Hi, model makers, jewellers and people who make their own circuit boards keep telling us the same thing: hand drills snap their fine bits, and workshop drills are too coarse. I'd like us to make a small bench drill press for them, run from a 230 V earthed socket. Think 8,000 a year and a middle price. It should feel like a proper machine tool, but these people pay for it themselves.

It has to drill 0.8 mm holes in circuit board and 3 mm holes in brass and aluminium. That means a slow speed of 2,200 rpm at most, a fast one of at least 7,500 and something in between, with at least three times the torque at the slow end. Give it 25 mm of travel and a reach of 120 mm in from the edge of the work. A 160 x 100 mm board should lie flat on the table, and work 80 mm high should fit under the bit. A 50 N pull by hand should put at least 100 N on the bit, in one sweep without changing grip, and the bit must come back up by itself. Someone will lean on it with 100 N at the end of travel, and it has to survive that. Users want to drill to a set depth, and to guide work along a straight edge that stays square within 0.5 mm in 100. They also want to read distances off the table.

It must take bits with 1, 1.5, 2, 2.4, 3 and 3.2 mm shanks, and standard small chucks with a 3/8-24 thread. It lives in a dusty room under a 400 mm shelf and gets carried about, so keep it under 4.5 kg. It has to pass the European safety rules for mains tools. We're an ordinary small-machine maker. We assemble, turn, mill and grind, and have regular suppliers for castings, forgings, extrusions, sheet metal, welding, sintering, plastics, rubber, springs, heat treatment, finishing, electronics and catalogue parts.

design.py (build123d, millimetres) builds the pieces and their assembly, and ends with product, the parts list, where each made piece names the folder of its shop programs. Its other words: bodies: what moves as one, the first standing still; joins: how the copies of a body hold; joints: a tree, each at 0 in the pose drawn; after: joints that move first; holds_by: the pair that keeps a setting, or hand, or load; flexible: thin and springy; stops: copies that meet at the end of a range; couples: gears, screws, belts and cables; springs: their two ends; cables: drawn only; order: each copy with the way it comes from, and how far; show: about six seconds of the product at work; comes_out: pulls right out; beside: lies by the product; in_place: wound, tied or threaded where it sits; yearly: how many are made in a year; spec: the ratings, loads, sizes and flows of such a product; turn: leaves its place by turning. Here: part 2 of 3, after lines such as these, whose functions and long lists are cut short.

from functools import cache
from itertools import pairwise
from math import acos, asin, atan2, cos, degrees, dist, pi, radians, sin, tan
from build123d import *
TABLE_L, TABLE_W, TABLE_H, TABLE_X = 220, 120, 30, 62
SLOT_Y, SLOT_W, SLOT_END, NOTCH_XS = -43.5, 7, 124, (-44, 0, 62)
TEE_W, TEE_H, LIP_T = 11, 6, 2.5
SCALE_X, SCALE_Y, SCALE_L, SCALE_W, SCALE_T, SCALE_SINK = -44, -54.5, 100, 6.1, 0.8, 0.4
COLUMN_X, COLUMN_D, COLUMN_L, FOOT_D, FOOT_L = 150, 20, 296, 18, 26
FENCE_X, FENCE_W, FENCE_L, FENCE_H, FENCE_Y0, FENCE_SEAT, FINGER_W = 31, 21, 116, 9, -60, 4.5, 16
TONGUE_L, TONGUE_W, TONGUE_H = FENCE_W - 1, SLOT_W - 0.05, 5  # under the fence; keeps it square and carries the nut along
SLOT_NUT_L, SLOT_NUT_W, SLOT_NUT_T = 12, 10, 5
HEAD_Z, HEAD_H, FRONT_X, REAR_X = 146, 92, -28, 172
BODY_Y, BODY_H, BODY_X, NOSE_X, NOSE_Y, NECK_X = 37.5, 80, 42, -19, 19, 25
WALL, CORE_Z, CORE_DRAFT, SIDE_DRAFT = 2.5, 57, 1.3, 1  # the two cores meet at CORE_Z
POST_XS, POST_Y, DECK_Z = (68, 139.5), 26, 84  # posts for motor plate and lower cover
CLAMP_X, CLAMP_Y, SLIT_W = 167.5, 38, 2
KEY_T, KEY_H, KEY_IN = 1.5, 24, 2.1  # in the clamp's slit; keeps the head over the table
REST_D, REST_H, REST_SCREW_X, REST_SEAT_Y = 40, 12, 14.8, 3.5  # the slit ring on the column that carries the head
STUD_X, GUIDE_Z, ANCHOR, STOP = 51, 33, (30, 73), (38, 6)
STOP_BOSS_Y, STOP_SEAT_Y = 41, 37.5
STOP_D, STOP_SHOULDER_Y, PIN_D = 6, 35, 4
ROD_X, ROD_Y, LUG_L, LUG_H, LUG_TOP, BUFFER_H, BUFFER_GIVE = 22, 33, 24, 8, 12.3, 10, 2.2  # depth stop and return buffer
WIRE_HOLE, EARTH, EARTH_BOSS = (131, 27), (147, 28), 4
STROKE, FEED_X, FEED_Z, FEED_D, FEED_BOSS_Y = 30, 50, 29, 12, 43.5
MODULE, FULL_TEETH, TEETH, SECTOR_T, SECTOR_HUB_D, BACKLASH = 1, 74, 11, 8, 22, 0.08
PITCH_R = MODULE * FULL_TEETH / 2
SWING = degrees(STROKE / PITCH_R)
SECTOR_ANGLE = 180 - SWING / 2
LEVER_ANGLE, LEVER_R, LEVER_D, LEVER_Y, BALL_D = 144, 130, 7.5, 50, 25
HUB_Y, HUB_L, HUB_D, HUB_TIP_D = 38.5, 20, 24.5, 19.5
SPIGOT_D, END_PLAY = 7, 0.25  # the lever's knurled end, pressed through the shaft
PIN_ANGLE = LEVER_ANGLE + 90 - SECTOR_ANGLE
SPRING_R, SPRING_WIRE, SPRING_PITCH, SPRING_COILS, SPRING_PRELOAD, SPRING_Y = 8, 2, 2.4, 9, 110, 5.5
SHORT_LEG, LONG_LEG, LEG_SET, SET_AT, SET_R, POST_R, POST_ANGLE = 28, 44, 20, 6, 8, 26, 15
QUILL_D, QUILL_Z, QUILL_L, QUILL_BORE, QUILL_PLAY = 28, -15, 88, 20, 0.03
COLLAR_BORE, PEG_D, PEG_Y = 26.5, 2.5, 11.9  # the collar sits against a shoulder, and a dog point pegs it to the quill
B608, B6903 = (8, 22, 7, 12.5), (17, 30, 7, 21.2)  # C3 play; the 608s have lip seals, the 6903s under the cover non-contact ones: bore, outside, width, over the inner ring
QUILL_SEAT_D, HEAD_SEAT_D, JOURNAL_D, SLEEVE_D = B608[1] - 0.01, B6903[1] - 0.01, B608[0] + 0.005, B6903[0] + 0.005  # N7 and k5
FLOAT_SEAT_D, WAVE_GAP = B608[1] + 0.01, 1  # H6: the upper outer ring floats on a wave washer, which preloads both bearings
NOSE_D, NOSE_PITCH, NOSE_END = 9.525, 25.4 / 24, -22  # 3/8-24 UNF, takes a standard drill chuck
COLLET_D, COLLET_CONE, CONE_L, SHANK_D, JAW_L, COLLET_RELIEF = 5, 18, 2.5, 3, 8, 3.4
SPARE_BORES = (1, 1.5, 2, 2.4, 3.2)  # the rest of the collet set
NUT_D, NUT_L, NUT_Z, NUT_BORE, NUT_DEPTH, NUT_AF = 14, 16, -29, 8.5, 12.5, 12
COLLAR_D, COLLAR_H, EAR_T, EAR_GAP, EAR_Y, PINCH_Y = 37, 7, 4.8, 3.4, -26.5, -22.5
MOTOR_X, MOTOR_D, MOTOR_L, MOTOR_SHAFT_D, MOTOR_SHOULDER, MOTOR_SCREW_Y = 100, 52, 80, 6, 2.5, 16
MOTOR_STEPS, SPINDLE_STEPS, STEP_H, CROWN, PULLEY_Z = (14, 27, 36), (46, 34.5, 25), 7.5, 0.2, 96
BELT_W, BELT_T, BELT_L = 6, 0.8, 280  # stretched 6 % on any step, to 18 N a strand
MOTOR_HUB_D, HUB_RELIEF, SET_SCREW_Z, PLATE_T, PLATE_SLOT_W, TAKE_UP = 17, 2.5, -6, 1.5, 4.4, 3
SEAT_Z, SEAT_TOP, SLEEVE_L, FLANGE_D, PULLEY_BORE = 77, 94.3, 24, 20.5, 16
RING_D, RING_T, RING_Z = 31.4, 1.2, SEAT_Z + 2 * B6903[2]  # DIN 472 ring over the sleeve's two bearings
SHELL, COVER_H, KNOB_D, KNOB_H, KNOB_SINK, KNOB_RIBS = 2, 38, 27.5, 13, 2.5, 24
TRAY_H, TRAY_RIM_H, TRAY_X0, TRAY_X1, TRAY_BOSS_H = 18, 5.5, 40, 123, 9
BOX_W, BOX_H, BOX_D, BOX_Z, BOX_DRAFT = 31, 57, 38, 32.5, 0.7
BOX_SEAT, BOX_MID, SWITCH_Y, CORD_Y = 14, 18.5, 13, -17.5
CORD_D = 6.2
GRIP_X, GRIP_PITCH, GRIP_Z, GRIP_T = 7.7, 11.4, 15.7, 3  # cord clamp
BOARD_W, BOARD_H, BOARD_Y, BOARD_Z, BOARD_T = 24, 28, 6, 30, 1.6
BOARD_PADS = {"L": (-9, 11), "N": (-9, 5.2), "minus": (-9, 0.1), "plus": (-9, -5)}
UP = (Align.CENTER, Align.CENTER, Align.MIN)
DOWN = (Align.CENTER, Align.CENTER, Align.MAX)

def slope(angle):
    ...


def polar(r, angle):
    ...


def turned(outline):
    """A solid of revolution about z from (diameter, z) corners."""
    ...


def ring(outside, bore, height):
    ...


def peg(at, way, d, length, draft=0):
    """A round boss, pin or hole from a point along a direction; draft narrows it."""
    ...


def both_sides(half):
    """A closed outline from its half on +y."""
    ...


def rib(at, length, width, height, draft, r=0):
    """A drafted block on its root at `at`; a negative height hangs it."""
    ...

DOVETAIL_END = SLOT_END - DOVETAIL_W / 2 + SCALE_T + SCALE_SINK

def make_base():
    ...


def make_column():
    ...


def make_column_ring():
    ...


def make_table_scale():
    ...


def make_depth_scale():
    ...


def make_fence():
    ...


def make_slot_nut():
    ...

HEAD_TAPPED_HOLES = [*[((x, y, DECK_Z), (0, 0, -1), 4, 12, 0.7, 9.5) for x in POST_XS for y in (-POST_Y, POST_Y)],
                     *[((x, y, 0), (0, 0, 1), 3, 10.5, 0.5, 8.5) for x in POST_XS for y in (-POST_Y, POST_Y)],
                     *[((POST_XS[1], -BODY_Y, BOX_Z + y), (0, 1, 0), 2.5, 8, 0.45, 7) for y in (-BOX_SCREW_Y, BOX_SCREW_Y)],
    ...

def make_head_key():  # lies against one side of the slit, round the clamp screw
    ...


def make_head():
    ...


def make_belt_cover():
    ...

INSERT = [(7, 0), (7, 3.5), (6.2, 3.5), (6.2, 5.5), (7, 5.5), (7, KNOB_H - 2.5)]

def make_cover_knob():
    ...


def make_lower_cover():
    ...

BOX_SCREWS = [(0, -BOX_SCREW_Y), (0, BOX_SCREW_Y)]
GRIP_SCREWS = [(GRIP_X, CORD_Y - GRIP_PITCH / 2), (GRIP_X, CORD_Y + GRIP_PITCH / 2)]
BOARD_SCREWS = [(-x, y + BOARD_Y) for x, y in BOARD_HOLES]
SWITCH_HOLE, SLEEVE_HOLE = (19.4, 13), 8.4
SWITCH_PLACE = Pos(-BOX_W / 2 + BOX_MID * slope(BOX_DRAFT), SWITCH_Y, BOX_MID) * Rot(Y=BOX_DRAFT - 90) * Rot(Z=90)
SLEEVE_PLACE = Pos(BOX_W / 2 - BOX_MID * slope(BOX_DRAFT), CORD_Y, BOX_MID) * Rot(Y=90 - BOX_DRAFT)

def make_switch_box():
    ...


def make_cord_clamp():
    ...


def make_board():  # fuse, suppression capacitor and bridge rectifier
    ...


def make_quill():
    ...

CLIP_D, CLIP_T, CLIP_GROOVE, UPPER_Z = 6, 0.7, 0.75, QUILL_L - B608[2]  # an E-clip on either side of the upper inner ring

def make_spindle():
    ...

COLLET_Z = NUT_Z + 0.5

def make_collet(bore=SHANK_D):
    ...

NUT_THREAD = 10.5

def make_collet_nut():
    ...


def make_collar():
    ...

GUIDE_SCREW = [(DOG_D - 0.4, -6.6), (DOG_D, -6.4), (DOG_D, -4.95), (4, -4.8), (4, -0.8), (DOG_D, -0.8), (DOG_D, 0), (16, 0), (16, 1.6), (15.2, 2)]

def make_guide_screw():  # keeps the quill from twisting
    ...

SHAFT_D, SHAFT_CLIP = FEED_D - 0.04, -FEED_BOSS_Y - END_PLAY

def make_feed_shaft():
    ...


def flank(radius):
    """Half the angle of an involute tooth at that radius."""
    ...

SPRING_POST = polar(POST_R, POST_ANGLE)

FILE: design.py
def sector_outline():
    root, tip, step = PITCH_R - 1.25 * MODULE, PITCH_R + MODULE, 360 / FULL_TEETH
    reach = dist(STOP, (FEED_X, FEED_Z))
    stop = degrees(atan2(FEED_Z - STOP[1], FEED_X - STOP[0])) - SWING / 2  # this edge lands on the stop bar
    on_edge = lambda r: polar(r, stop - degrees(asin(STOP_D / 2 / r)))
    with BuildSketch() as outline:
        with BuildLine():
            start = last = polar(root, -step * (TEETH / 2 + 0.1))
            for k in range(TEETH):
                a = (k - TEETH // 2) * step
                Line(last, polar(root, a - flank(root)))
                ThreePointArc([polar(r, a - flank(r)) for r in (root, PITCH_R, tip)])
                Line(polar(tip, a - flank(tip)), polar(tip, a + flank(tip)))
                ThreePointArc([polar(r, a + flank(r)) for r in (tip, PITCH_R, root)])
                last = polar(root, a + flank(root))
            Polyline(last, polar(root, step * (TEETH / 2 + 0.1)), on_edge(reach + 4), on_edge(5), (0, -8), start)
        make_face()
        Circle(SECTOR_HUB_D / 2)
    return outline.sketch


def make_sector():
    with BuildPart() as sector:
        extrude(sector_outline(), SECTOR_T / 2, both=True)
        Hole(FEED_D / 2)
        with Locations(SPRING_POST):
            Hole(PIN_D / 2)
        add(peg((*polar(-13, PIN_ANGLE), 0), (*polar(1, PIN_ANGLE), 0), PIN_D, 26), mode=Mode.SUBTRACT)
    return sector.part

STOP_NECK = STOP_SHOULDER_Y + (STOP_D + 0.1 - 4) / 2 / slope(59)  # the shoulder seats in the drill's cone
STOP_BAR = [(STOP_D - 0.8, -STOP_BOSS_Y), (STOP_D, 0.4 - STOP_BOSS_Y), (STOP_D, STOP_SHOULDER_Y + 0.03), (4, STOP_NECK), (3.1, STOP_NECK),
            (3.1, STOP_NECK + 1.2), (4, STOP_NECK + 1.2), (4, STOP_BOSS_Y - 0.2), (3.1, STOP_BOSS_Y + 0.3)]


def make_stop_bar():  # ends the stroke
    with BuildPart() as bar:
        add(turned(STOP_BAR))
        with Locations((0, 0, -STOP_BOSS_Y)):
            Box(10, 1, 1.5, align=UP, mode=Mode.SUBTRACT)
    return bar.part


HUB = [(HUB_D, 0), (HUB_D, 2), (HUB_TIP_D + 0.15, HUB_L - 0.5), (HUB_TIP_D - 0.85, HUB_L)]
HUB_RECESS_D, HUB_RECESS, HUB_BORE = 19, FEED_BOSS_Y - HUB_Y + END_PLAY, 18.4


def make_hub():
    with BuildPart() as hub:
        add(turned(HUB))
        with Locations(Plane.YX):
            CounterBoreHole(FEED_D / 2, HUB_RECESS_D / 2, HUB_RECESS, HUB_BORE)
        add(peg((0, 0, LEVER_Y - HUB_Y), (1, 0, 0), LEVER_D + 0.05, 15), mode=Mode.SUBTRACT)
    return hub.part


BALL_SEAT = LEVER_R - 11.5
LEVER = [(SPIGOT_D - 0.4, -4.8), (SPIGOT_D + 0.08, -4), (SPIGOT_D + 0.08, SHAFT_D / 2), (LEVER_D, SHAFT_D / 2),
         (LEVER_D, BALL_SEAT), (4.7, BALL_SEAT), (4.7, BALL_SEAT + 1.6), (6, BALL_SEAT + 1.6), (6, BALL_SEAT + 10.3), (4.6, BALL_SEAT + 11)]


def make_lever():
    return turned(LEVER)


# Each leg leaves the coil on a tangent that touches its pin: the short one under the post, the long one behind the anchor pin
LEG_OFFSET = SPRING_R + (SPRING_WIRE + PIN_D) / 2
COIL_START = degrees(atan2(ANCHOR[1] - FEED_Z, ANCHOR[0] - FEED_X) + acos(LEG_OFFSET / dist(ANCHOR, (FEED_X, FEED_Z))))
COIL_ANGLE = 360 * SPRING_COILS + (SECTOR_ANGLE + POST_ANGLE - degrees(acos(LEG_OFFSET / POST_R)) - COIL_START) % 360


def spring_wire():
    """The wire's centre line, from the long leg's tip; that leg is set toward the middle of the head."""
    with BuildLine() as leg:
        knee = JernArc((SET_AT, 0), (1, 0), SET_R, LEG_SET)
        Line((0, 0), knee @ 0)
        PolarLine(knee @ 1, LONG_LEG, LEG_SET)
    plane = Plane((SPRING_R, 0, 0), x_dir=(0, -1, 0), z_dir=(-1, 0, 0))
    step = COIL_ANGLE / (2 * SPRING_COILS)
    first, *_, last = places = [Pos(0, 0, SPRING_PITCH * (k * step - COIL_ANGLE) / 360 - SPRING_Y) * Rot(Z=COIL_START + k * step) for k in range(2 * SPRING_COILS + 1)]
    arc = Edge.make_helix(SPRING_PITCH, SPRING_PITCH * step / 360, SPRING_R)
    return [*[first * plane.location * edge for edge in leg.edges().sort_by(Axis.X, reverse=True)], *[place * arc for place in places[:-1]],
            last * Edge.make_line((SPRING_R, 0), (SPRING_R, SHORT_LEG))]


def make_return_spring():
    path = Wire(spring_wire())
    with BuildPart() as spring:
        with BuildSketch(Plane(path @ 0, z_dir=path % 0)):
            Circle(SPRING_WIRE / 2)
        sweep(path=path)
    return spring.part


# ---------------------------------------------------------------- belt drive

SLEEVE = [(FLANGE_D, -1.5), (FLANGE_D, 0), (SLEEVE_D, 0), (SLEEVE_D, RING_Z - SEAT_Z - 1), (PULLEY_BORE + 0.04, RING_Z - SEAT_Z - 0.2),
          (PULLEY_BORE + 0.04, SLEEVE_L - 1), (PULLEY_BORE - 0.5, SLEEVE_L)]
DRIVE_HOLE, SLEEVE_RELIEF_D, SLEEVE_RELIEF = (8, 6), 13, 4.5


def make_drive_sleeve():
    with BuildPart() as sleeve:
        add(turned(SLEEVE))
        with Locations(Plane.YX.offset(-SLEEVE[0][1])):
            CounterBoreHole(3.1, SLEEVE_RELIEF_D / 2, SLEEVE_RELIEF, SLEEVE_L + 2)
        Box(*DRIVE_HOLE, 2 * SLEEVE_L + 1, mode=Mode.SUBTRACT)
    return sleeve.part


def treads(steps):
    """The edges of three treads, which lie CROWN below their middles."""
    return [(d - 2 * CROWN, (k + end) * STEP_H) for k, d in enumerate(steps) for end in (0, 1)]


def pulley(outline, steps, bore):
    with BuildPart() as body:
        add(turned(outline))
        with BuildSketch(Plane.XZ):
            for k, d in enumerate(steps):
                with BuildLine():
                    crown = SagittaArc((d / 2 - CROWN, k * STEP_H), (d / 2 - CROWN, (k + 1) * STEP_H), -CROWN)
                    Polyline(crown @ 1, (bore / 2, (k + 0.5) * STEP_H), crown @ 0)
                make_face()
        revolve(axis=Axis.Z)
        Hole(bore / 2, 30)
    return body.part


# Each pulley has a flange at its large end; the motor's stands on the shaft's shoulder, with its set screw in a hub below the treads
SPINDLE_PULLEY = [(FLANGE_D, RING_Z - PULLEY_Z), (FLANGE_D, -1), (SPINDLE_STEPS[0] + 2, -1), (SPINDLE_STEPS[0] + 2, -0.3), (SPINDLE_STEPS[0] + 1.4, 0), *treads(SPINDLE_STEPS)]
MOTOR_PULLEY = [(MOTOR_HUB_D, DECK_Z + MOTOR_SHOULDER - PULLEY_Z), (MOTOR_HUB_D, -HUB_RELIEF), (MOTOR_STEPS[0] - 0.8, -HUB_RELIEF), (MOTOR_STEPS[0] - 0.8, 0), *treads(MOTOR_STEPS),
                (MOTOR_STEPS[2] + 1.4, 3 * STEP_H), (MOTOR_STEPS[2] + 2, 3 * STEP_H + 0.3), (MOTOR_STEPS[2] + 2, 3 * STEP_H + 1)]


def make_spindle_pulley():
    return pulley(SPINDLE_PULLEY, SPINDLE_STEPS, PULLEY_BORE)


def make_motor_pulley():
    with BuildPart() as body:
        add(pulley(MOTOR_PULLEY, MOTOR_STEPS, MOTOR_SHAFT_D))
        add(peg((0, 0, SET_SCREW_Z), (0, 1, 0), 4, MOTOR_HUB_D), mode=Mode.SUBTRACT)
    return body.part


PLATE_SLOTS = [(x - MOTOR_X, y) for x in POST_XS for y in (-POST_Y, POST_Y)]
MOTOR_SCREWS = [(0, -MOTOR_SCREW_Y), (0, MOTOR_SCREW_Y)]
PLATE_HOLES = [((0, 0), 14.2), *[(at, 4.5) for at in MOTOR_SCREWS], *[((x, y), 9) for x in (-16, 16) for y in (-12, 12)]]
PLATE_OUTLINE = both_sides([(PLATE_SLOTS[0][0] - 8.5, 31.5), (PLATE_SLOTS[-1][0] + 8.5, 31.5), (PLATE_SLOTS[-1][0] + 8.5, 18), (31, 18)])


def make_motor_plate():
    with BuildPart() as plate:
        with BuildSketch() as outline:
            Polygon(PLATE_OUTLINE, align=None)
            fillet(outline.vertices(), 3)
            for at, d in PLATE_HOLES:
                with Locations(at):
                    Circle(d / 2, mode=Mode.SUBTRACT)
            with Locations(*PLATE_SLOTS):
                SlotCenterToCenter(2 * TAKE_UP, PLATE_SLOT_W, mode=Mode.SUBTRACT)
        extrude(amount=PLATE_T)
    return plate.part


# ---------------------------------------------------------------- bought parts

def screw(d, length, head_d, head_h, socket=0):
    """A cap screw with a hexagon socket, or a pan head with a cross recess."""
    with BuildPart() as body:
        add(turned([(0.77 * d, -length), (d, 0.12 * d - length), (d, 0), (head_d, 0), (head_d, head_h * (0.9 if socket else 0.45)), (head_d * (0.9 if socket else 0.6), head_h)]))
        with BuildSketch(Plane.XY.offset(head_h)):
            if socket:
                RegularPolygon(socket / 2, 6, major_radius=False)
            else:
                Rectangle(0.9 * d, 0.2 * d)
                Rectangle(0.2 * d, 0.9 * d)
        extrude(amount=-0.55 * head_h, mode=Mode.SUBTRACT)
    return body.part


def set_screw(d, length, dog=0):
    tip = [(PEG_D, -length), (PEG_D, dog - length)] if dog else []
    with BuildPart() as body:
        add(turned([*tip, (0.77 * d, dog - length), (d, 0.12 * d + dog - length), (d, 0)]))
        with BuildSketch():
            RegularPolygon(d / 4, 6, major_radius=False)
        extrude(amount=-2, mode=Mode.SUBTRACT)
    return body.part


def hex_nut(d, flats, height):
    with BuildPart() as nut:
        with BuildSketch():
            RegularPolygon(flats / 2, 6, major_radius=False)
            Circle(d / 2, mode=Mode.SUBTRACT)
        extrude(amount=height)
    return nut.part


def make_retaining_ring():
    with BuildPart() as clip:
        add(ring(RING_D, RING_D - 6.4, RING_T))
        Box(RING_D, 7, 4, align=(Align.MIN, Align.CENTER, Align.CENTER), mode=Mode.SUBTRACT)
    return clip.part


def make_stop_nut():
    with BuildPart() as nut:
        add(turned([(10, 0), (10, 1), (20, 1), (20, 5)]))
        Hole(2.5, 6)
    return nut.part


def make_wave_washer():  # three waves, drawn 0.3 higher than their room
    high = (WAVE_GAP + 0.1) / 2
    rims = [Edge.make_spline([(*polar(r, a), z + high + high * sin(radians(3 * a))) for a in range(0, 360, 15)], periodic=True)
            for r, z in ((8, 0), (10.7, 0), (10.7, 0.2), (8, 0.2))]
    return Solid(Shell([Face.make_surface_from_curves(*pair) for pair in pairwise(rims + rims[:1])]))


def e_clip(groove, outside, thickness):
    with BuildPart() as clip:
        add(ring(outside, groove, thickness))
        Box(outside, 0.85 * groove, 4, align=(Align.MIN, Align.CENTER, Align.CENTER), mode=Mode.SUBTRACT)
    return clip.part


def bearing_rings(bore, outside, width, between):
    return ring(between, bore, width), ring(outside, between + 0.1, width)


def make_fence_screw():
    return turned([(4, -12), (5, -11.5), (5, 0), (19, 0), (20, 0.5), (20, 3.5), (19, 4)])


def make_knob_insert():
    with BuildPart() as insert:
        add(turned(INSERT))
        Hole(2.5, 9)
    return insert.part


def make_ball_knob():
    with BuildPart() as ball:
        Sphere(BALL_D / 2)
        split(bisect_by=Plane.XY.offset(BALL_SEAT - LEVER_R))
        add(peg((0, 0, BALL_SEAT - LEVER_R), (0, 0, 1), 6, 14), mode=Mode.SUBTRACT)
    return ball.part


def make_clamp_lever():
    with BuildPart() as lever:
        add(turned([(5, -50), (6, -49.5), (6, 0), (10, 0), (10, 4), (14, 4), (13, 22), (10, 24)]))
        with BuildSketch(Plane.XZ) as arm:
            Polygon((0, 12), (45, 30), (45, 35), (0, 22), align=None)
            fillet(arm.vertices().group_by(Axis.X)[-1], 2)
        extrude(amount=4, both=True)
    return lever.part


def make_drill_bit():
    with BuildSketch() as web:
        Circle(0.6)
        with Locations((0, 0.55), (0, -0.55)):
            Circle(0.38, mode=Mode.SUBTRACT)
    with BuildPart() as bit:
        add(turned([(1.25, 10), (SHANK_D, 13), (SHANK_D, 40)]))
        add(Pos(0, 0, 0.4) * Solid.extrude_linear_with_rotation(web.face(), (0, 0, 0), (0, 0, 9.7), 540))
        add(turned([(0, 0), (1.22, 0.35), (1.22, 0.5)]))
    return bit.part


def make_motor():
    with BuildPart() as motor:
        add(turned([(16, -MOTOR_L - 3), (16, -MOTOR_L), (MOTOR_D - 3, -MOTOR_L), (MOTOR_D, 1.5 - MOTOR_L), (MOTOR_D, -1.5), (MOTOR_D - 3, 0), (14, 0), (14, PLATE_T)]))
        add(peg((0, 0, PLATE_T), (0, 0, -1), MOTOR_SHAFT_D + 2.05, 20), mode=Mode.SUBTRACT)
        add([peg((*at, 0), (0, 0, -1), 4, 8) for at in MOTOR_SCREWS], mode=Mode.SUBTRACT)
        with Locations((17, -8, -MOTOR_L), (17, 8, -MOTOR_L)):
            Box(0.8, 4.8, 6, align=DOWN)
    return motor.part

def make_motor_shaft():
    with BuildPart() as shaft:
        add(turned([(MOTOR_SHAFT_D + 2, PLATE_T - 20), (MOTOR_SHAFT_D + 2, MOTOR_SHOULDER), (MOTOR_SHAFT_D - 0.01, MOTOR_SHOULDER), (MOTOR_SHAFT_D - 0.01, 30)]))
        with Locations((0, MOTOR_SHAFT_D / 2 + 0.5, MOTOR_SHOULDER + 1)):
            Box(6, 2, 30, align=UP, mode=Mode.SUBTRACT)
    return shaft.part


def make_belt():
    with BuildPart() as belt:
        for grow, mode in ((BELT_T, Mode.ADD), (0, Mode.SUBTRACT)):
            big, small = SPINDLE_STEPS[0] / 2 + grow, MOTOR_STEPS[0] / 2 + grow
            wrap = degrees(acos((big - small) / MOTOR_X))
            with BuildSketch():
                with BuildLine():
                    front = CenterArc((0, 0), big, wrap, 360 - 2 * wrap)
                    back = CenterArc((MOTOR_X, 0), small, -wrap, 2 * wrap)
                    Line(front @ 1, back @ 0)
                    Line(back @ 1, front @ 0)
                make_face()
            extrude(amount=BELT_W, mode=mode)
    return belt.part


SWITCH_TABS = [(x, y) for x in (-3.5, 3.5) for y in (-4, 4)]


def make_switch():
    with BuildPart() as switch:
        Box(21, 15, 2, align=UP)
        Box(SWITCH_HOLE[0] - 0.2, SWITCH_HOLE[1] - 0.2, 11, align=DOWN)
        Box(17, 10.2, 7, mode=Mode.SUBTRACT)
        with Locations((0, 0, -11)), Locations(*SWITCH_TABS):
            Box(0.8, 3.6, 6, align=DOWN)
    return switch.part


def make_rocker():
    with BuildPart() as rocker:
        with BuildSketch(Plane.XZ):
            Polygon((-7.5, -1), (7.5, -1), (7.5, 5), (0, 3.2), (-7.5, 2.8), align=None)
        extrude(amount=5, both=True)
    return rocker.part


def make_switch_cap():  # stretched 0.4 over the switch's flange
    with BuildPart() as cap:
        add([rib((0, 0, 0), 24.5, 18.5, 3, 2, 1.5), rib((0, 0, 3), 22, 16, 4, 15, 2.5)])
        add([rib((0, 0, 0), 20.6, 14.6, 2.1, 0), rib((0, 0, 2), 20, 14, 4.2, 15, 1.5)], mode=Mode.SUBTRACT)
    return cap.part


def make_bend_sleeve():
    with BuildPart() as sleeve:
        add(turned([(9.4, -SHELL - 1.6), (10.4, -SHELL - 0.05), (SLEEVE_HOLE, -SHELL - 0.05), (SLEEVE_HOLE, 0), (10, 0), (8.6, 17.5), (9.8, 19), (9.8, 20.5), (8.2, 21.5)]))
        Hole(CORD_D / 2, 30)
    return sleeve.part


GROMMET_WALL = WALL + WIRE_HOLE[1] * slope(CORE_DRAFT) + 0.1


def make_grommet():
    with BuildPart() as grommet:
        add(turned([(8.5, -GROMMET_WALL - 1), (8.5, -GROMMET_WALL), (7, -GROMMET_WALL), (7, 0), (9, 0), (9, 1.2)]))
        Hole(2.3, 10)
    return grommet.part


def make_earth_tag():
    with BuildPart() as tag:
        with BuildSketch():
            Circle(4)
            with Locations((0, -6)):
                Rectangle(3.5, 8)
            Circle(2.15, mode=Mode.SUBTRACT)
        extrude(amount=0.8)
    return tag.part


def make_plug():  # its earth strips are left off
    with BuildPart() as plug:
        add(turned([(8, 0), (11, 18), (26, 24), (36, 36), (36, 54)]))
        with Locations((0, -9.5, 54), (0, 9.5, 54)):
            Cylinder(2.4, 19, align=UP)
    return plug.part


# ---------------------------------------------------------------- places

HEAD = Pos(0, 0, HEAD_Z)
QUILL = HEAD * Pos(0, 0, QUILL_Z)
REST = Pos(COLUMN_X, 0, HEAD_Z - TRAY_RIM_H - REST_H)

MOTOR = HEAD * Pos(MOTOR_X, 0, DECK_Z)
ROTOR = MOTOR * Rot(Z=90)
FENCE = Pos(FENCE_X, SLOT_Y, TABLE_H)
PLUG = Pos(290, -40, 18) * Rot(Y=90)


def on_side(x, z, out=0):
    """On the head; local z points to the lever's side."""
    return HEAD * Pos(x, -out, z) * Rot(X=90)


FEED = on_side(FEED_X, FEED_Z) * Rot(Z=LEVER_ANGLE)
SECTOR = on_side(FEED_X, FEED_Z) * Rot(Z=SECTOR_ANGLE)
BOX = on_side(POST_XS[1], BOX_Z, BODY_Y)
EARTH_SEAT = on_side(*EARTH, BODY_Y + EARTH_BOSS)
BOARD = BOX * Pos(0, BOARD_Y, BOARD_Z) * Rot(Y=180)
SPRING = on_side(FEED_X, FEED_Z)
STOP_NUT_Z = LUG_TOP + STROKE + 0.7
COVER_SEAT = HEAD * Pos(STUD_X, 0, HEAD_H + COVER_H - KNOB_SINK)
SPARES = [Pos(60 + 12 * k, TABLE_W / 2 + 12) for k in range(len(SPARE_BORES))]

if __name__ == "__main__":
    inner_608, outer_608 = bearing_rings(*B608)
    inner_6903, outer_6903 = bearing_rings(*B6903)
    lock_nut, lock_washer, pan_m4, pan_m3 = hex_nut(5, 8, 2.5), ring(8, 4.3, 0.5), screw(4, 10, 8, 3.1), screw(3, 10, 5.6, 2.4)
    motor_screw, rear_screw, box_screw = screw(4, 8, 8, 3.1), screw(3, 16, 5.6, 2.4), screw(2.5, 20, 4.5, 2.5, 2)
    grip_screw, board_screw, spindle_clip, stop_nut = screw(2.2, 9.5, 4.2, 1.8), screw(2.2, 6.5, 4.2, 1.8), e_clip(CLIP_D, 12, CLIP_T), make_stop_nut()
    assembly = Compound(children=[
        Location() * make_base(),  # Base-1
        Pos(COLUMN_X, 0, TABLE_H - FOOT_L) * make_column(),  # Column-1
        REST * make_column_ring(),  # Column ring-1
        REST * Pos(REST_SCREW_X, REST_SEAT_Y, REST_H / 2) * Rot(X=-90) * screw(4, 10, 7, 4, 3),  # Ring screw-1
        Pos(SCALE_X, SCALE_Y, TABLE_H - SCALE_T - SCALE_SINK) * make_table_scale(),  # Table scale-1
        FENCE * make_fence(),  # Fence-1
        FENCE * Pos(0, 0, FENCE_SEAT) * make_fence_screw(),  # Fence screw-1
        FENCE * Pos(0, 0, -LIP_T - SLOT_NUT_T) * make_slot_nut(),  # Slot nut-1
        HEAD * make_head(),  # Head-1
        on_side(CLAMP_X, CORE_Z, SLIT_W / 2 - KEY_T) * make_head_key(),  # Head key-1
        on_side(CLAMP_X, CORE_Z, -CLAMP_Y) * Rot(X=180) * ring(12, 6.4, 1.6),  # Clamp washer-1
        on_side(CLAMP_X, CORE_Z, -CLAMP_Y - 1.6) * Rot(X=180) * Rot(Z=160) * make_clamp_lever(),  # Clamp lever-1
        HEAD * Pos(0, 0, HEAD_H) * make_belt_cover(),  # Belt cover-1
        HEAD * Pos(STUD_X, 0, DECK_Z + 51) * turned([(3.8, -60), (5, -59.4), (5, 0)]),  # Cover stud-1
        HEAD * Pos(STUD_X, 0, DECK_Z) * lock_nut,  # Lock nut-1
        COVER_SEAT * make_cover_knob(),  # Cover knob-1
        COVER_SEAT * make_knob_insert(),  # Knob insert-1
        HEAD * make_lower_cover(),  # Lower cover-1
        *[HEAD * Pos(POST_XS[0], y, -3) * Rot(X=180) * pan_m3 for y in (-POST_Y, POST_Y)],  # Front cover screw
        *[HEAD * Pos(POST_XS[1], y, -TRAY_BOSS_H) * Rot(X=180) * rear_screw for y in (-POST_Y, POST_Y)],  # Rear cover screw
        QUILL * make_quill(),  # Quill-1
        *[QUILL * Pos(0, 0, z) * outer_608 for z in (0, UPPER_Z)],  # Spindle bearing outer ring
        *[QUILL * Pos(0, 0, z) * inner_608 for z in (0, UPPER_Z)],  # Spindle bearing inner ring
        QUILL * make_spindle(),  # Spindle-1
        QUILL * Pos(0, 0, UPPER_Z - WAVE_GAP) * make_wave_washer(),  # Wave washer-1
        *[QUILL * Pos(0, 0, z) * spindle_clip for z in (QUILL_L, UPPER_Z - CLIP_T)],  # Spindle clip
        QUILL * Pos(0, 0, COLLET_Z) * make_collet(),  # Collet-1
        SPARES[0] * make_collet(SPARE_BORES[0]),  # Collet 1 mm-1
        SPARES[1] * make_collet(SPARE_BORES[1]),  # Collet 1.5 mm-1
        SPARES[2] * make_collet(SPARE_BORES[2]),  # Collet 2 mm-1
        SPARES[3] * make_collet(SPARE_BORES[3]),  # Collet 2.4 mm-1
        SPARES[4] * make_collet(SPARE_BORES[4]),  # Collet 3.2 mm-1
        QUILL * Pos(0, 0, NUT_Z) * make_collet_nut(),  # Collet nut-1
        QUILL * Pos(0, 0, NUT_Z - 25) * make_drill_bit(),  # Drill bit-1
        QUILL * make_collar(),  # Collar-1
        QUILL * Pos(-EAR_T - EAR_GAP / 2, PINCH_Y, COLLAR_H / 2) * Rot(Y=-90) * screw(3, 16, 5.5, 3, 2.5),  # Collar screw-1
        QUILL * Pos(0, PEG_Y + 8, COLLAR_H / 2) * Rot(X=-90) * set_screw(4, 8, 2),  # Dog screw-1
        QUILL * Pos(ROD_X, ROD_Y, 70) * turned([(3.8, -70), (5, -69.4), (5, 0)]),  # Depth rod-1
        QUILL * Pos(ROD_X, ROD_Y, COLLAR_H) * lock_nut,  # Lock nut-2
        QUILL * Pos(ROD_X, ROD_Y, COLLAR_H + 2.5) * ring(10, 5, BUFFER_H),  # Buffer-1
        HEAD * Pos(ROD_X, ROD_Y, STOP_NUT_Z + 5) * Rot(X=180) * stop_nut,  # Stop nut-1
        HEAD * Pos(ROD_X, ROD_Y, STOP_NUT_Z + 5) * stop_nut,  # Stop nut-2
        HEAD * Pos(ROD_X - 13.5, NOSE_Y, LUG_TOP - 2.2) * Rot(X=-90) * Rot(Z=-90) * make_depth_scale(),  # Depth scale-1
        HEAD * Pos(NOSE_X + 0.04, 0, GUIDE_Z) * Rot(Y=-90) * make_guide_screw(),  # Guide screw-1
        FEED * make_feed_shaft(),  # Feed shaft-1
        FEED * Pos(0, 0, SHAFT_CLIP - 1.1) * e_clip(9, 18.5, 1.1),  # Shaft clip-1
        FEED * Pos(0, 0, HUB_Y) * make_hub(),  # Hub-1
        FEED * Pos(0, 0, LEVER_Y) * Rot(Y=90) * make_lever(),  # Lever-1
        FEED * Pos(LEVER_R, 0, LEVER_Y) * Rot(Y=90) * make_ball_knob(),  # Ball knob-1
        SECTOR * make_sector(),  # Sector-1
        FEED * Pos(0, 10, 0) * Rot(X=90) * ring(PIN_D, 2.4, 20),  # Sector pin-1
        SECTOR * Pos(*SPRING_POST, SECTOR_T / 2) * Rot(X=180) * turned([(3, 0), (PIN_D, 0.5), (PIN_D, 15.5), (3, 16)]),  # Spring post-1
        on_side(*ANCHOR, -27.5) * turned([(3, 0), (PIN_D, 0.5), (PIN_D, 54.5), (3, 55)]),  # Anchor pin-1
        SPRING * make_return_spring(),  # Return spring-1
        on_side(*STOP) * make_stop_bar(),  # Stop bar-1
        on_side(*STOP, STOP_SEAT_Y) * hex_nut(4, 7, 3.2),  # Bar nut-1
        *[HEAD * Pos(0, 0, z) * outer_6903 for z in (SEAT_Z, SEAT_Z + B6903[2])],  # Sleeve bearing outer ring
        *[HEAD * Pos(0, 0, z) * inner_6903 for z in (SEAT_Z, SEAT_Z + B6903[2])],  # Sleeve bearing inner ring
        HEAD * Pos(0, 0, SEAT_Z) * make_drive_sleeve(),  # Drive sleeve-1
        HEAD * Pos(0, 0, RING_Z) * make_retaining_ring(),  # Retaining ring-1
        HEAD * Pos(0, 0, PULLEY_Z) * make_spindle_pulley(),  # Spindle pulley-1
        MOTOR * make_motor_plate(),  # Motor plate-1
        MOTOR * make_motor(),  # Motor-1
        ROTOR * make_motor_shaft(),  # Motor shaft-1
        *[MOTOR * Pos(*at, PLATE_T) * lock_washer for at in MOTOR_SCREWS + PLATE_SLOTS],  # Lock washer
        *[MOTOR * Pos(*at, PLATE_T + 0.5) * motor_screw for at in MOTOR_SCREWS],  # Motor screw
        *[MOTOR * Pos(*at, PLATE_T + 0.5) * pan_m4 for at in PLATE_SLOTS],  # Tension screw
        ROTOR * Pos(0, 0, PULLEY_Z - DECK_Z) * make_motor_pulley(),  # Motor pulley-1
        ROTOR * Pos(0, MOTOR_SHAFT_D / 2 + 5.5, PULLEY_Z - DECK_Z + SET_SCREW_Z) * Rot(X=-90) * set_screw(4, 6),  # Pulley screw-1
        HEAD * Pos(0, 0, PULLEY_Z + (STEP_H - BELT_W) / 2) * make_belt(),  # Belt-1
        BOX * make_switch_box(),  # Switch box-1
        *[BOX * Pos(*at, BOX_SEAT) * box_screw for at in BOX_SCREWS],  # Box screw
        BOX * SWITCH_PLACE * make_switch(),  # Switch-1
        BOX * SWITCH_PLACE * make_rocker(),  # Rocker-1
        BOX * SWITCH_PLACE * make_switch_cap(),  # Switch cap-1
        BOX * SLEEVE_PLACE * make_bend_sleeve(),  # Bend sleeve-1
        BOX * Pos(GRIP_X, CORD_Y, GRIP_Z) * Rot(Y=180) * make_cord_clamp(),  # Cord clamp-1
        *[BOX * Pos(*at, GRIP_Z - GRIP_T) * Rot(X=180) * grip_screw for at in GRIP_SCREWS],  # Cord clamp screw
        BOARD * make_board(),  # Board-1
        *[BOX * Pos(*at, BOARD_Z - BOARD_T) * Rot(X=180) * board_screw for at in BOARD_SCREWS],  # Board screw
        on_side(*WIRE_HOLE, BODY_Y) * make_grommet(),  # Grommet-1
        *[EARTH_SEAT * Pos(0, 0, z) * lock_washer for z in (0, 1.3)],  # Earth washer
        EARTH_SEAT * Pos(0, 0, 0.5) * make_earth_tag(),  # Earth tag-1
        EARTH_SEAT * Pos(0, 0, 1.8) * motor_screw,  # Earth screw-1
        PLUG * make_plug(),  # Plug-1
    ])


def made(name, material, finish, **more):
    return {name: {"folder": name.lower().replace(" ", "_").replace(".", "_"), "material": material, "finish": finish, **more}}


def thread(male, d, pitch, start, end):
    return {"male": male, "d": d, "pitch": pitch, "from": list(start), "to": list(end)}


def along(at, way, length):
    return [a + w * length for a, w in zip(at, way)]


def point(place, *at):
    return [round(v, 2) for v in (place * Pos(*at)).position]


def way(place, *to):
    return [round(v, 4) for v in (place * Pos(*to)).position - place.position]


def wire(finish, *stations, d=1.8):
    """A core inside the head; each station is a frame, a point and a direction."""
    return {"d": d, "finish": finish, "through": [["head", point(place, *at), way(place, *to)] for place, at, to in stations]}


def put(copies, side=(0, 0, 1), travel=40, **more):
    return {"put": [c if c[-1].isdigit() or c[0] == "@" else c + "-1" for c in copies.split(", ")], "from": list(side), "travel": travel, **more}


def copies(names):
    return put(names)["put"]


def numbered(name, first, last):
    return ", ".join(f"{name}-{k}" for k in range(first, last + 1))


GREEN, YELLOW, STEEL, FREE_STEEL, BLACK = "#5a6e2a paint", "#e2b21c anodised aluminium", "zinc steel", "free-cutting steel 11SMnPb30", "black plastic"
ABOVE, BELOW, NEAR, FAR, FRONT, REAR = (0, 0, 1), (0, 0, -1), (0, -1, 0), (0, 1, 0), (-1, 0, 0), (1, 0, 0)
TAB = BOX * SWITCH_PLACE * Pos(0, 0, -17)
MOTOR_NAME = "permanent-magnet DC motor 230 V 85 W 6000 rpm, self-ventilated, 52 x 80, with suppression chokes, Y capacitors and a latching thermal cut-out"
STOP_TURNS = 360 * (STROKE + 0.5) / 0.8
SPARE_NAMES = [f"Collet {bore:g} mm" for bore in SPARE_BORES]
SPRING_TIPS = [point(SPRING, *tip) for tip in (spring_wire()[-1] @ 1, spring_wire()[0] @ 1)]
CORD_END = (BOX, (GRIP_X - 4, CORD_Y, BOX_MID), (-1, 0, 0))
PADS = {name: (BOARD, (*at, BOARD_T), (0, 0, 1)) for name, at in BOARD_PADS.items()}

product = {
    "name": "Miniature bench drill press",
    "yearly": 8000,
    "pieces": {
        **made("Base", "aluminium A380", GREEN),  # one finish, though the table is milled bright after coating
        **made("Column", "steel C45", "chrome"),
        **made("Table scale", "ABS", "#e2b21c plastic", flexible=True),
        **made("Depth scale", "aluminium 5052-H32", YELLOW),
        **made("Fence", "zinc", "zinc"),
        **made("Slot nut", "mild steel S235", STEEL, threads=[thread(False, 5, 0.8, (0, 0, 0), (0, 0, SLOT_NUT_T))]),
        **made("Head", "aluminium A380", GREEN, threads=[thread(False, d, p, at, along(at, to, t)) for at, to, d, _, p, t in HEAD_TAPPED_HOLES]),
        **made("Belt cover", "ABS", "#f0bc1c plastic"),
        **made("Cover knob", "ABS", BLACK),
        **made("Lower cover", "ABS V0", BLACK),
        **made("Quill", "steel C45", "steel"),
        # 42CrMo4 comes as quenched and tempered bar
        **made("Spindle", "alloy steel 42CrMo4", "steel", threads=[thread(True, NOSE_D, NOSE_PITCH, (0, 0, NOSE_END), (0, 0, -9.5))]),
        **{name: made(name, "alloy steel 42CrMo4", "steel")[name] for name in ("Collet", *SPARE_NAMES)},
        **made("Collet nut", FREE_STEEL, "blackened steel", threads=[thread(False, NOSE_D, NOSE_PITCH, (0, 0, NUT_L), (0, 0, NUT_L - NUT_THREAD))]),
        **made("Collar", "zinc", "zinc", threads=[thread(False, 5, 0.8, (ROD_X, ROD_Y, 0), (ROD_X, ROD_Y, COLLAR_H))]),
        **made("Guide screw", FREE_STEEL, STEEL, threads=[thread(True, 4, 0.5, (0, 0, GUIDE_SCREW[2][1]), (0, 0, GUIDE_SCREW[4][1]))]),
        **made("Feed shaft", "steel C45", "steel"),
        **made("Sector", "sintered steel", "steel"),
        **made("Stop bar", "alloy steel 42CrMo4", STEEL, threads=[thread(True, 4, 0.7, (0, 0, STOP_BAR[6][1]), (0, 0, STOP_BAR[-1][1]))]),

        **made("Hub", "aluminium 6061-T6", "aluminium"),
        **made("Lever", "alloy steel 42CrMo4", "chrome", threads=[thread(True, 6, 1, (0, 0, BALL_SEAT + 1.6), (0, 0, BALL_SEAT + 11))]),
        **made("Return spring", "spring steel", "steel"),
        **made("Drive sleeve", FREE_STEEL, "steel"),
        **made("Spindle pulley", "aluminium 6061-T6", "aluminium"),
        **made("Motor pulley", "aluminium 6061-T6", "aluminium"),
        **made("Motor plate", "galvanised steel DX51D", STEEL),
        **made("Head key", "galvanised steel DX51D", STEEL),
        **made("Switch box", "ABS V0", BLACK),
        **made("Cord clamp", "PA6", "white plastic"),
        **made("Board", "FR4", "green plastic"),
        "Fence screw": {"bought": "flat knurled thumb screw DIN 653 M5x12", "material": "steel", "finish": "blackened steel", "threads": [thread(True, 5, 0.8, (0, 0, 0), (0, 0, -12))]},
        "Column ring": {"bought": "slit clamp ring 20 x 40 x 12 with an M4 screw", "material": "aluminium 6061-T6", "finish": "aluminium",
                        "threads": [thread(False, 4, 0.7, (REST_SCREW_X, -SLIT_W / 2, REST_H / 2), (REST_SCREW_X, -10.5, REST_H / 2))]},
        "Ring screw": {"bought": "ISO4762 M4x10", "finish": STEEL},
        "Clamp washer": {"bought": "ISO7089 M6"},
        "Clamp lever": {"bought": "adjustable clamping lever M6x50", "material": "steel", "finish": "black paint", "grams": 35, "threads": [thread(True, 6, 1, (0, 0, 0), (0, 0, -50))]},
        "Cover stud": {"bought": "ROD M5x60"},
        "Lock nut": {"bought": "ISO4035 M5"},
        "Knob insert": {"bought": "knurled blind moulding insert DIN 16903 M5", "material": "brass C360", "finish": "brass", "threads": [thread(False, 5, 0.8, (0, 0, 0), (0, 0, 9))]},
        "Front cover screw": {"bought": "ISO7045 M3x10", "finish": "blackened steel"},
        "Rear cover screw": {"bought": "ISO7045 M3x16", "finish": "blackened steel"},
        **{f"Spindle bearing {ring} ring": {"bought": "BEARING 608"} for ring in ("inner", "outer")},
        **{f"Sleeve bearing {ring} ring": {"bought": "ball bearing 6903-2RZ C3, 17 x 30 x 7, non-contact seals", "material": "steel", "finish": "steel"} for ring in ("inner", "outer")},
        "Wave washer": {"bought": "preload wave washer for a 608 bearing, 21.4 x 16 x 0.2, 1.6 high, 30 N at 1.0", "material": "spring steel", "finish": "steel", "flexible": True},
        "Spindle clip": {"bought": "DIN6799 6"},
        "Drill bit": {"bought": "HSS twist drill 1.2 mm with 3 mm shank", "material": "steel", "finish": "steel"},
        "Collar screw": {"bought": "ISO4762 M3x16", "finish": STEEL},
        "Dog screw": {"bought": "dog-point set screw ISO 4028 M4x8", "material": "steel", "finish": "blackened steel", "threads": [thread(True, 4, 0.7, (0, 0, 0), (0, 0, -6))]},
        "Depth rod": {"bought": "ROD M5x70"},
        "Buffer": {"bought": "polyurethane buffer ring 10 x 5 x 10, 90 Shore A", "material": "TPU", "finish": "black rubber"},
        "Stop nut": {"bought": "flat knurled nut DIN 467 M5, 20 x 5", "material": "steel", "finish": STEEL, "threads": [thread(False, 5, 0.8, (0, 0, 0), (0, 0, 5))]},
        "Shaft clip": {"bought": "DIN6799 9"},
        "Ball knob": {"bought": "ball knob 25 mm with an M6 bush", "material": "bakelite", "finish": "glossy black plastic", "threads": [thread(False, 6, 1, (0, 0, -11.5), (0, 0, 2.5))]},
        "Sector pin": {"bought": "spring pin ISO 8752 4x20", "material": "spring steel", "finish": "blackened steel"},
        "Spring post": {"bought": "grooved pin ISO 8740 4x16", "material": "steel", "finish": "steel"},
        "Anchor pin": {"bought": "grooved pin ISO 8740 4x55", "material": FREE_STEEL, "finish": STEEL},
        "Bar nut": {"bought": "ISO4032 M4"},
        "Retaining ring": {"bought": "retaining ring for bores DIN 472 30", "material": "spring steel", "finish": "blackened steel", "flexible": True},
        "Pulley screw": {"bought": "ISO4026 M4x6"},
        "Motor": {"bought": MOTOR_NAME, "material": "steel", "finish": STEEL, "grams": 580,
                  "threads": [thread(False, 4, 0.7, (*at, 0), (*at, -8)) for at in MOTOR_SCREWS]},
        "Motor shaft": {"bought": MOTOR_NAME, "material": "steel", "finish": "steel"},
        "Motor screw": {"bought": "ISO7045 M4x8"},
        "Tension screw": {"bought": "ISO7045 M4x10"},
        "Belt": {"bought": f"endless elastic flat belt {BELT_W} x {BELT_T} x {BELT_L}, rubberised polyamide weave, 3 N per 1 % of stretch", "material": "rubber CR", "finish": "black rubber"},
        "Box screw": {"bought": "ISO4762 M2.5x20", "finish": "blackened steel"},
        **{part: {"bought": "snap-in rocker switch, two-pole, 250 V 6 A, 21 x 15", "material": "PA6", "finish": "grey plastic"} for part in ("Switch", "Rocker")},
        "Switch cap": {"bought": "dust cap for a rocker switch 21 x 15", "material": "silicone", "finish": "clear"},
        "Bend sleeve": {"bought": "bend protection grommet for a 6.2 mm cord", "material": "rubber", "finish": "black rubber"},
        "Cord clamp screw": {"bought": "TAPPING 2.2x9.5"},

        "Board screw": {"bought": "TAPPING 2.2x6.5"},
        "Grommet": {"bought": "rubber grommet for a 7 mm hole", "material": "rubber", "finish": "black rubber"},
        "Earth tag": {"bought": "crimp ring terminal M4", "material": "copper", "finish": "tin"},
        **{use + " washer": {"bought": "toothed lock washer DIN 6797 M4", "material": "steel", "finish": STEEL} for use in ("Lock", "Earth")},
        "Earth screw": {"bought": "ISO7045 M4x8"},
        "Plug": {"bought": "earthed mains plug 250 V, moulded on its cord H05VV-F 3G0.75", "material": "PVC", "finish": BLACK, "grams": 45},
    },
    "bodies": {
        "stand": copies(", ".join(["Base, Column, Plug", *SPARE_NAMES])),
        "scale": copies("Table scale"),
        "fence": copies("Fence, Slot nut"),
        "fence screw": copies("Fence screw"),
        "head": copies("Head, Head key, Clamp washer, Belt cover, Cover stud, Lock nut, Lower cover, Front cover screw, Front cover screw-2, "
                       "Rear cover screw, Rear cover screw-2, Depth scale, Guide screw, Anchor pin, Return spring, Stop bar, Bar nut, Sleeve bearing outer ring, Retaining ring, "
                       "Sleeve bearing outer ring-2, Motor plate, Motor, Motor screw, Motor screw-2, Tension screw, Tension screw-2, Tension screw-3, Tension screw-4, Belt, Switch box, "
                       "Box screw, Box screw-2, Switch, Switch cap, Bend sleeve, Cord clamp, Cord clamp screw, Cord clamp screw-2, Board, Board screw, "
                       "Board screw-2, Grommet, Earth tag, Earth washer, Earth washer-2, Earth screw, " + numbered("Lock washer", 1, 6)),
        "column ring": copies("Column ring"),
        "ring screw": copies("Ring screw"),
        "clamp lever": copies("Clamp lever"),
        "rocker": copies("Rocker"),
        "feed": copies("Feed shaft, Shaft clip, Hub, Lever, Ball knob, Sector, Sector pin, Spring post"),
        "quill": copies("Quill, Spindle bearing outer ring, Spindle bearing outer ring-2, Wave washer, Collar, Collar screw, Dog screw, Depth rod, Lock nut-2, Buffer"),
        "stop nut": copies("Stop nut"),
        "lock nut": copies("Stop nut-2"),
        "spindle": copies("Spindle, Spindle bearing inner ring, Spindle bearing inner ring-2, Spindle clip, Spindle clip-2, Collet, Drill bit"),
        "collet nut": copies("Collet nut"),
        "cover knob": copies("Cover knob, Knob insert"),
        "sleeve": copies("Drive sleeve, Sleeve bearing inner ring, Sleeve bearing inner ring-2, Spindle pulley"),
        "rotor": copies("Motor shaft, Motor pulley, Pulley screw"),
    },
    # The threads of guide screw, stop bar, dog screw and pulley screw take locking compound, which is not listed
    "joins": [[*copies(pair), how] for how, pairs in {
        "press": ["Column, Base", "Anchor pin, Head", "Sector pin, Feed shaft", "Sector pin, Sector", "Spring post, Sector", "Lever, Feed shaft",
                  "Spindle bearing outer ring, Quill", "Spindle bearing inner ring, Spindle",
                  "Spindle bearing inner ring-2, Spindle", "Sleeve bearing outer ring, Head", "Sleeve bearing inner ring, Drive sleeve",
                  "Sleeve bearing outer ring-2, Head", "Sleeve bearing inner ring-2, Drive sleeve", "Spindle pulley, Drive sleeve", "Switch cap, Switch"],
        "overmould": ["Cover knob, Knob insert"],
        "glue": ["Depth scale, Head", "Head key, Head"],
        "clamp": ["Collar, Quill", "Collet, Drill bit"],  # the collet is closed by its nut and the spindle's cone, with no cross screw
        "snap": ["Switch, Switch box", "Bend sleeve, Switch box", "Grommet, Head", "Retaining ring, Head"]}.items() for pair in pairs],
    "joints": [
        {"name": "head clamp", "type": "screw", "on": "head", "moves": "clamp lever", "at": point(HEAD, CLAMP_X, CLAMP_Y, CORE_Z), "axis": FAR, "pitch": 1, "range": [0, 10 * 360], "comes_out": True},
        {"name": "ring clamp", "type": "screw", "on": "column ring", "moves": "ring screw", "at": point(REST, REST_SCREW_X, REST_SEAT_Y, REST_H / 2), "axis": FAR, "pitch": 0.7,
         "range": [0, 360]},  # it is only loosened, and stays in the ring
        # The ring is always set right under the head, and so is drawn to go along with it
        {"name": "column ring", "type": "turn-slide", "on": "head", "moves": "column ring", "at": [COLUMN_X, 0, HEAD_Z - TRAY_RIM_H], "axis": ABOVE,
         "range": {"slide": [TABLE_H + REST_H + TRAY_RIM_H - HEAD_Z, 0], "turn": [-180, 180]}, "after": {"ring clamp": 180}, "holds_by": copies("Column ring, Column")},
        {"name": "height", "type": "slide", "on": "stand", "moves": "head", "at": [COLUMN_X, 0, HEAD_Z], "axis": ABOVE, "range": [TABLE_H - HEAD_Z - QUILL_Z - NUT_Z - 2.4, 60],
         "comes_out": True, "after": {"head clamp": 180, "ring clamp": 180}, "holds_by": copies("Head, Column")},
        {"name": "feed", "type": "hinge", "on": "head", "moves": "feed", "at": point(FEED, 0, 0, 0), "axis": NEAR, "range": [0, SWING]},
        {"name": "quill", "type": "slide", "on": "head", "moves": "quill", "at": [0, 0, HEAD_Z], "axis": BELOW, "range": [0, STROKE]},
        {"name": "depth stop", "type": "screw", "on": "quill", "moves": "stop nut", "at": point(HEAD, ROD_X, ROD_Y, STOP_NUT_Z), "axis": BELOW, "pitch": 0.8,
         "range": [0, STOP_TURNS], "after": {"depth lock": 90}, "holds_by": copies("Stop nut, Stop nut-2")},
        {"name": "depth lock", "type": "screw", "on": "quill", "moves": "lock nut", "at": point(HEAD, ROD_X, ROD_Y, STOP_NUT_Z), "axis": ABOVE, "pitch": 0.8,
         "range": [-STOP_TURNS, 8.5 * 360], "after": {"depth stop": STOP_TURNS}, "comes_out": True},
        {"name": "collet nut", "type": "screw", "on": "spindle", "moves": "collet nut", "at": point(QUILL, 0, 0, NUT_Z), "axis": BELOW, "pitch": NOSE_PITCH,
         "range": [0, 9 * 360], "comes_out": True},
        {"name": "cover knob", "type": "screw", "on": "head", "moves": "cover knob", "at": point(COVER_SEAT, 0, 0, 0), "axis": ABOVE, "pitch": 0.8,
         "range": [0, 10 * 360], "comes_out": True},
        {"name": "switch", "type": "hinge", "on": "head", "moves": "rocker", "at": point(BOX * SWITCH_PLACE, 0, 0, 1), "axis": way(BOX * SWITCH_PLACE, 0, 1, 0), "range": [0, 15]},
        {"name": "motor", "type": "hinge", "on": "head", "moves": "rotor", "at": point(MOTOR, 0, 0, 0), "axis": BELOW},
        {"name": "sleeve", "type": "hinge", "on": "head", "moves": "sleeve", "at": point(HEAD, 0, 0, SEAT_Z), "axis": BELOW},
        {"name": "spindle", "type": "hinge", "on": "quill", "moves": "spindle", "at": point(QUILL, 0, 0, 0), "axis": BELOW},
        {"name": "fence clamp", "type": "screw", "on": "fence", "moves": "fence screw", "at": point(FENCE, 0, 0, 0), "axis": ABOVE, "pitch": 0.8, "range": [0, 7 * 360], "comes_out": True},
        {"name": "fence", "type": "slide", "on": "stand", "moves": "fence", "at": point(FENCE, 0, 0, 0), "axis": REAR, "range": [-70, SLOT_END - FENCE_X - TONGUE_L / 2 - 3],
         "comes_out": True, "after": {"fence clamp": 180}, "holds_by": copies("Slot nut, Base")},
        {"name": "scale", "type": "slide", "on": "stand", "moves": "scale", "at": [SCALE_X, SCALE_Y, TABLE_H], "axis": REAR, "range": [-SCALE_L, DOVETAIL_END - SCALE_X - SCALE_L - 4],
         "comes_out": True, "holds_by": copies("Table scale, Base")},
    ],
    "stops": [{"joint": "feed", "at": SWING, "between": copies("Sector, Stop bar")},
              {"joint": "quill", "at": 0, "between": copies("Buffer, Head")}],
    "couples": [{"follows": "quill", "drive": "feed", "ratio": STROKE / SWING, "between": copies("Quill, Sector")},
                # The slowest of three steps; rolling the elastic belt to another, and taking it up in the motor plate's slots, are no joints
                {"follows": "sleeve", "drive": "motor", "between": copies("Spindle pulley, Motor pulley"), "belt": "Belt-1"},
                {"follows": "spindle", "drive": "sleeve", "ratio": 1, "between": copies("Spindle, Drive sleeve")}],
    "springs": [{"copy": "Return spring-1", "from": ["feed", SPRING_TIPS[0]], "to": ["head", SPRING_TIPS[1]]}],
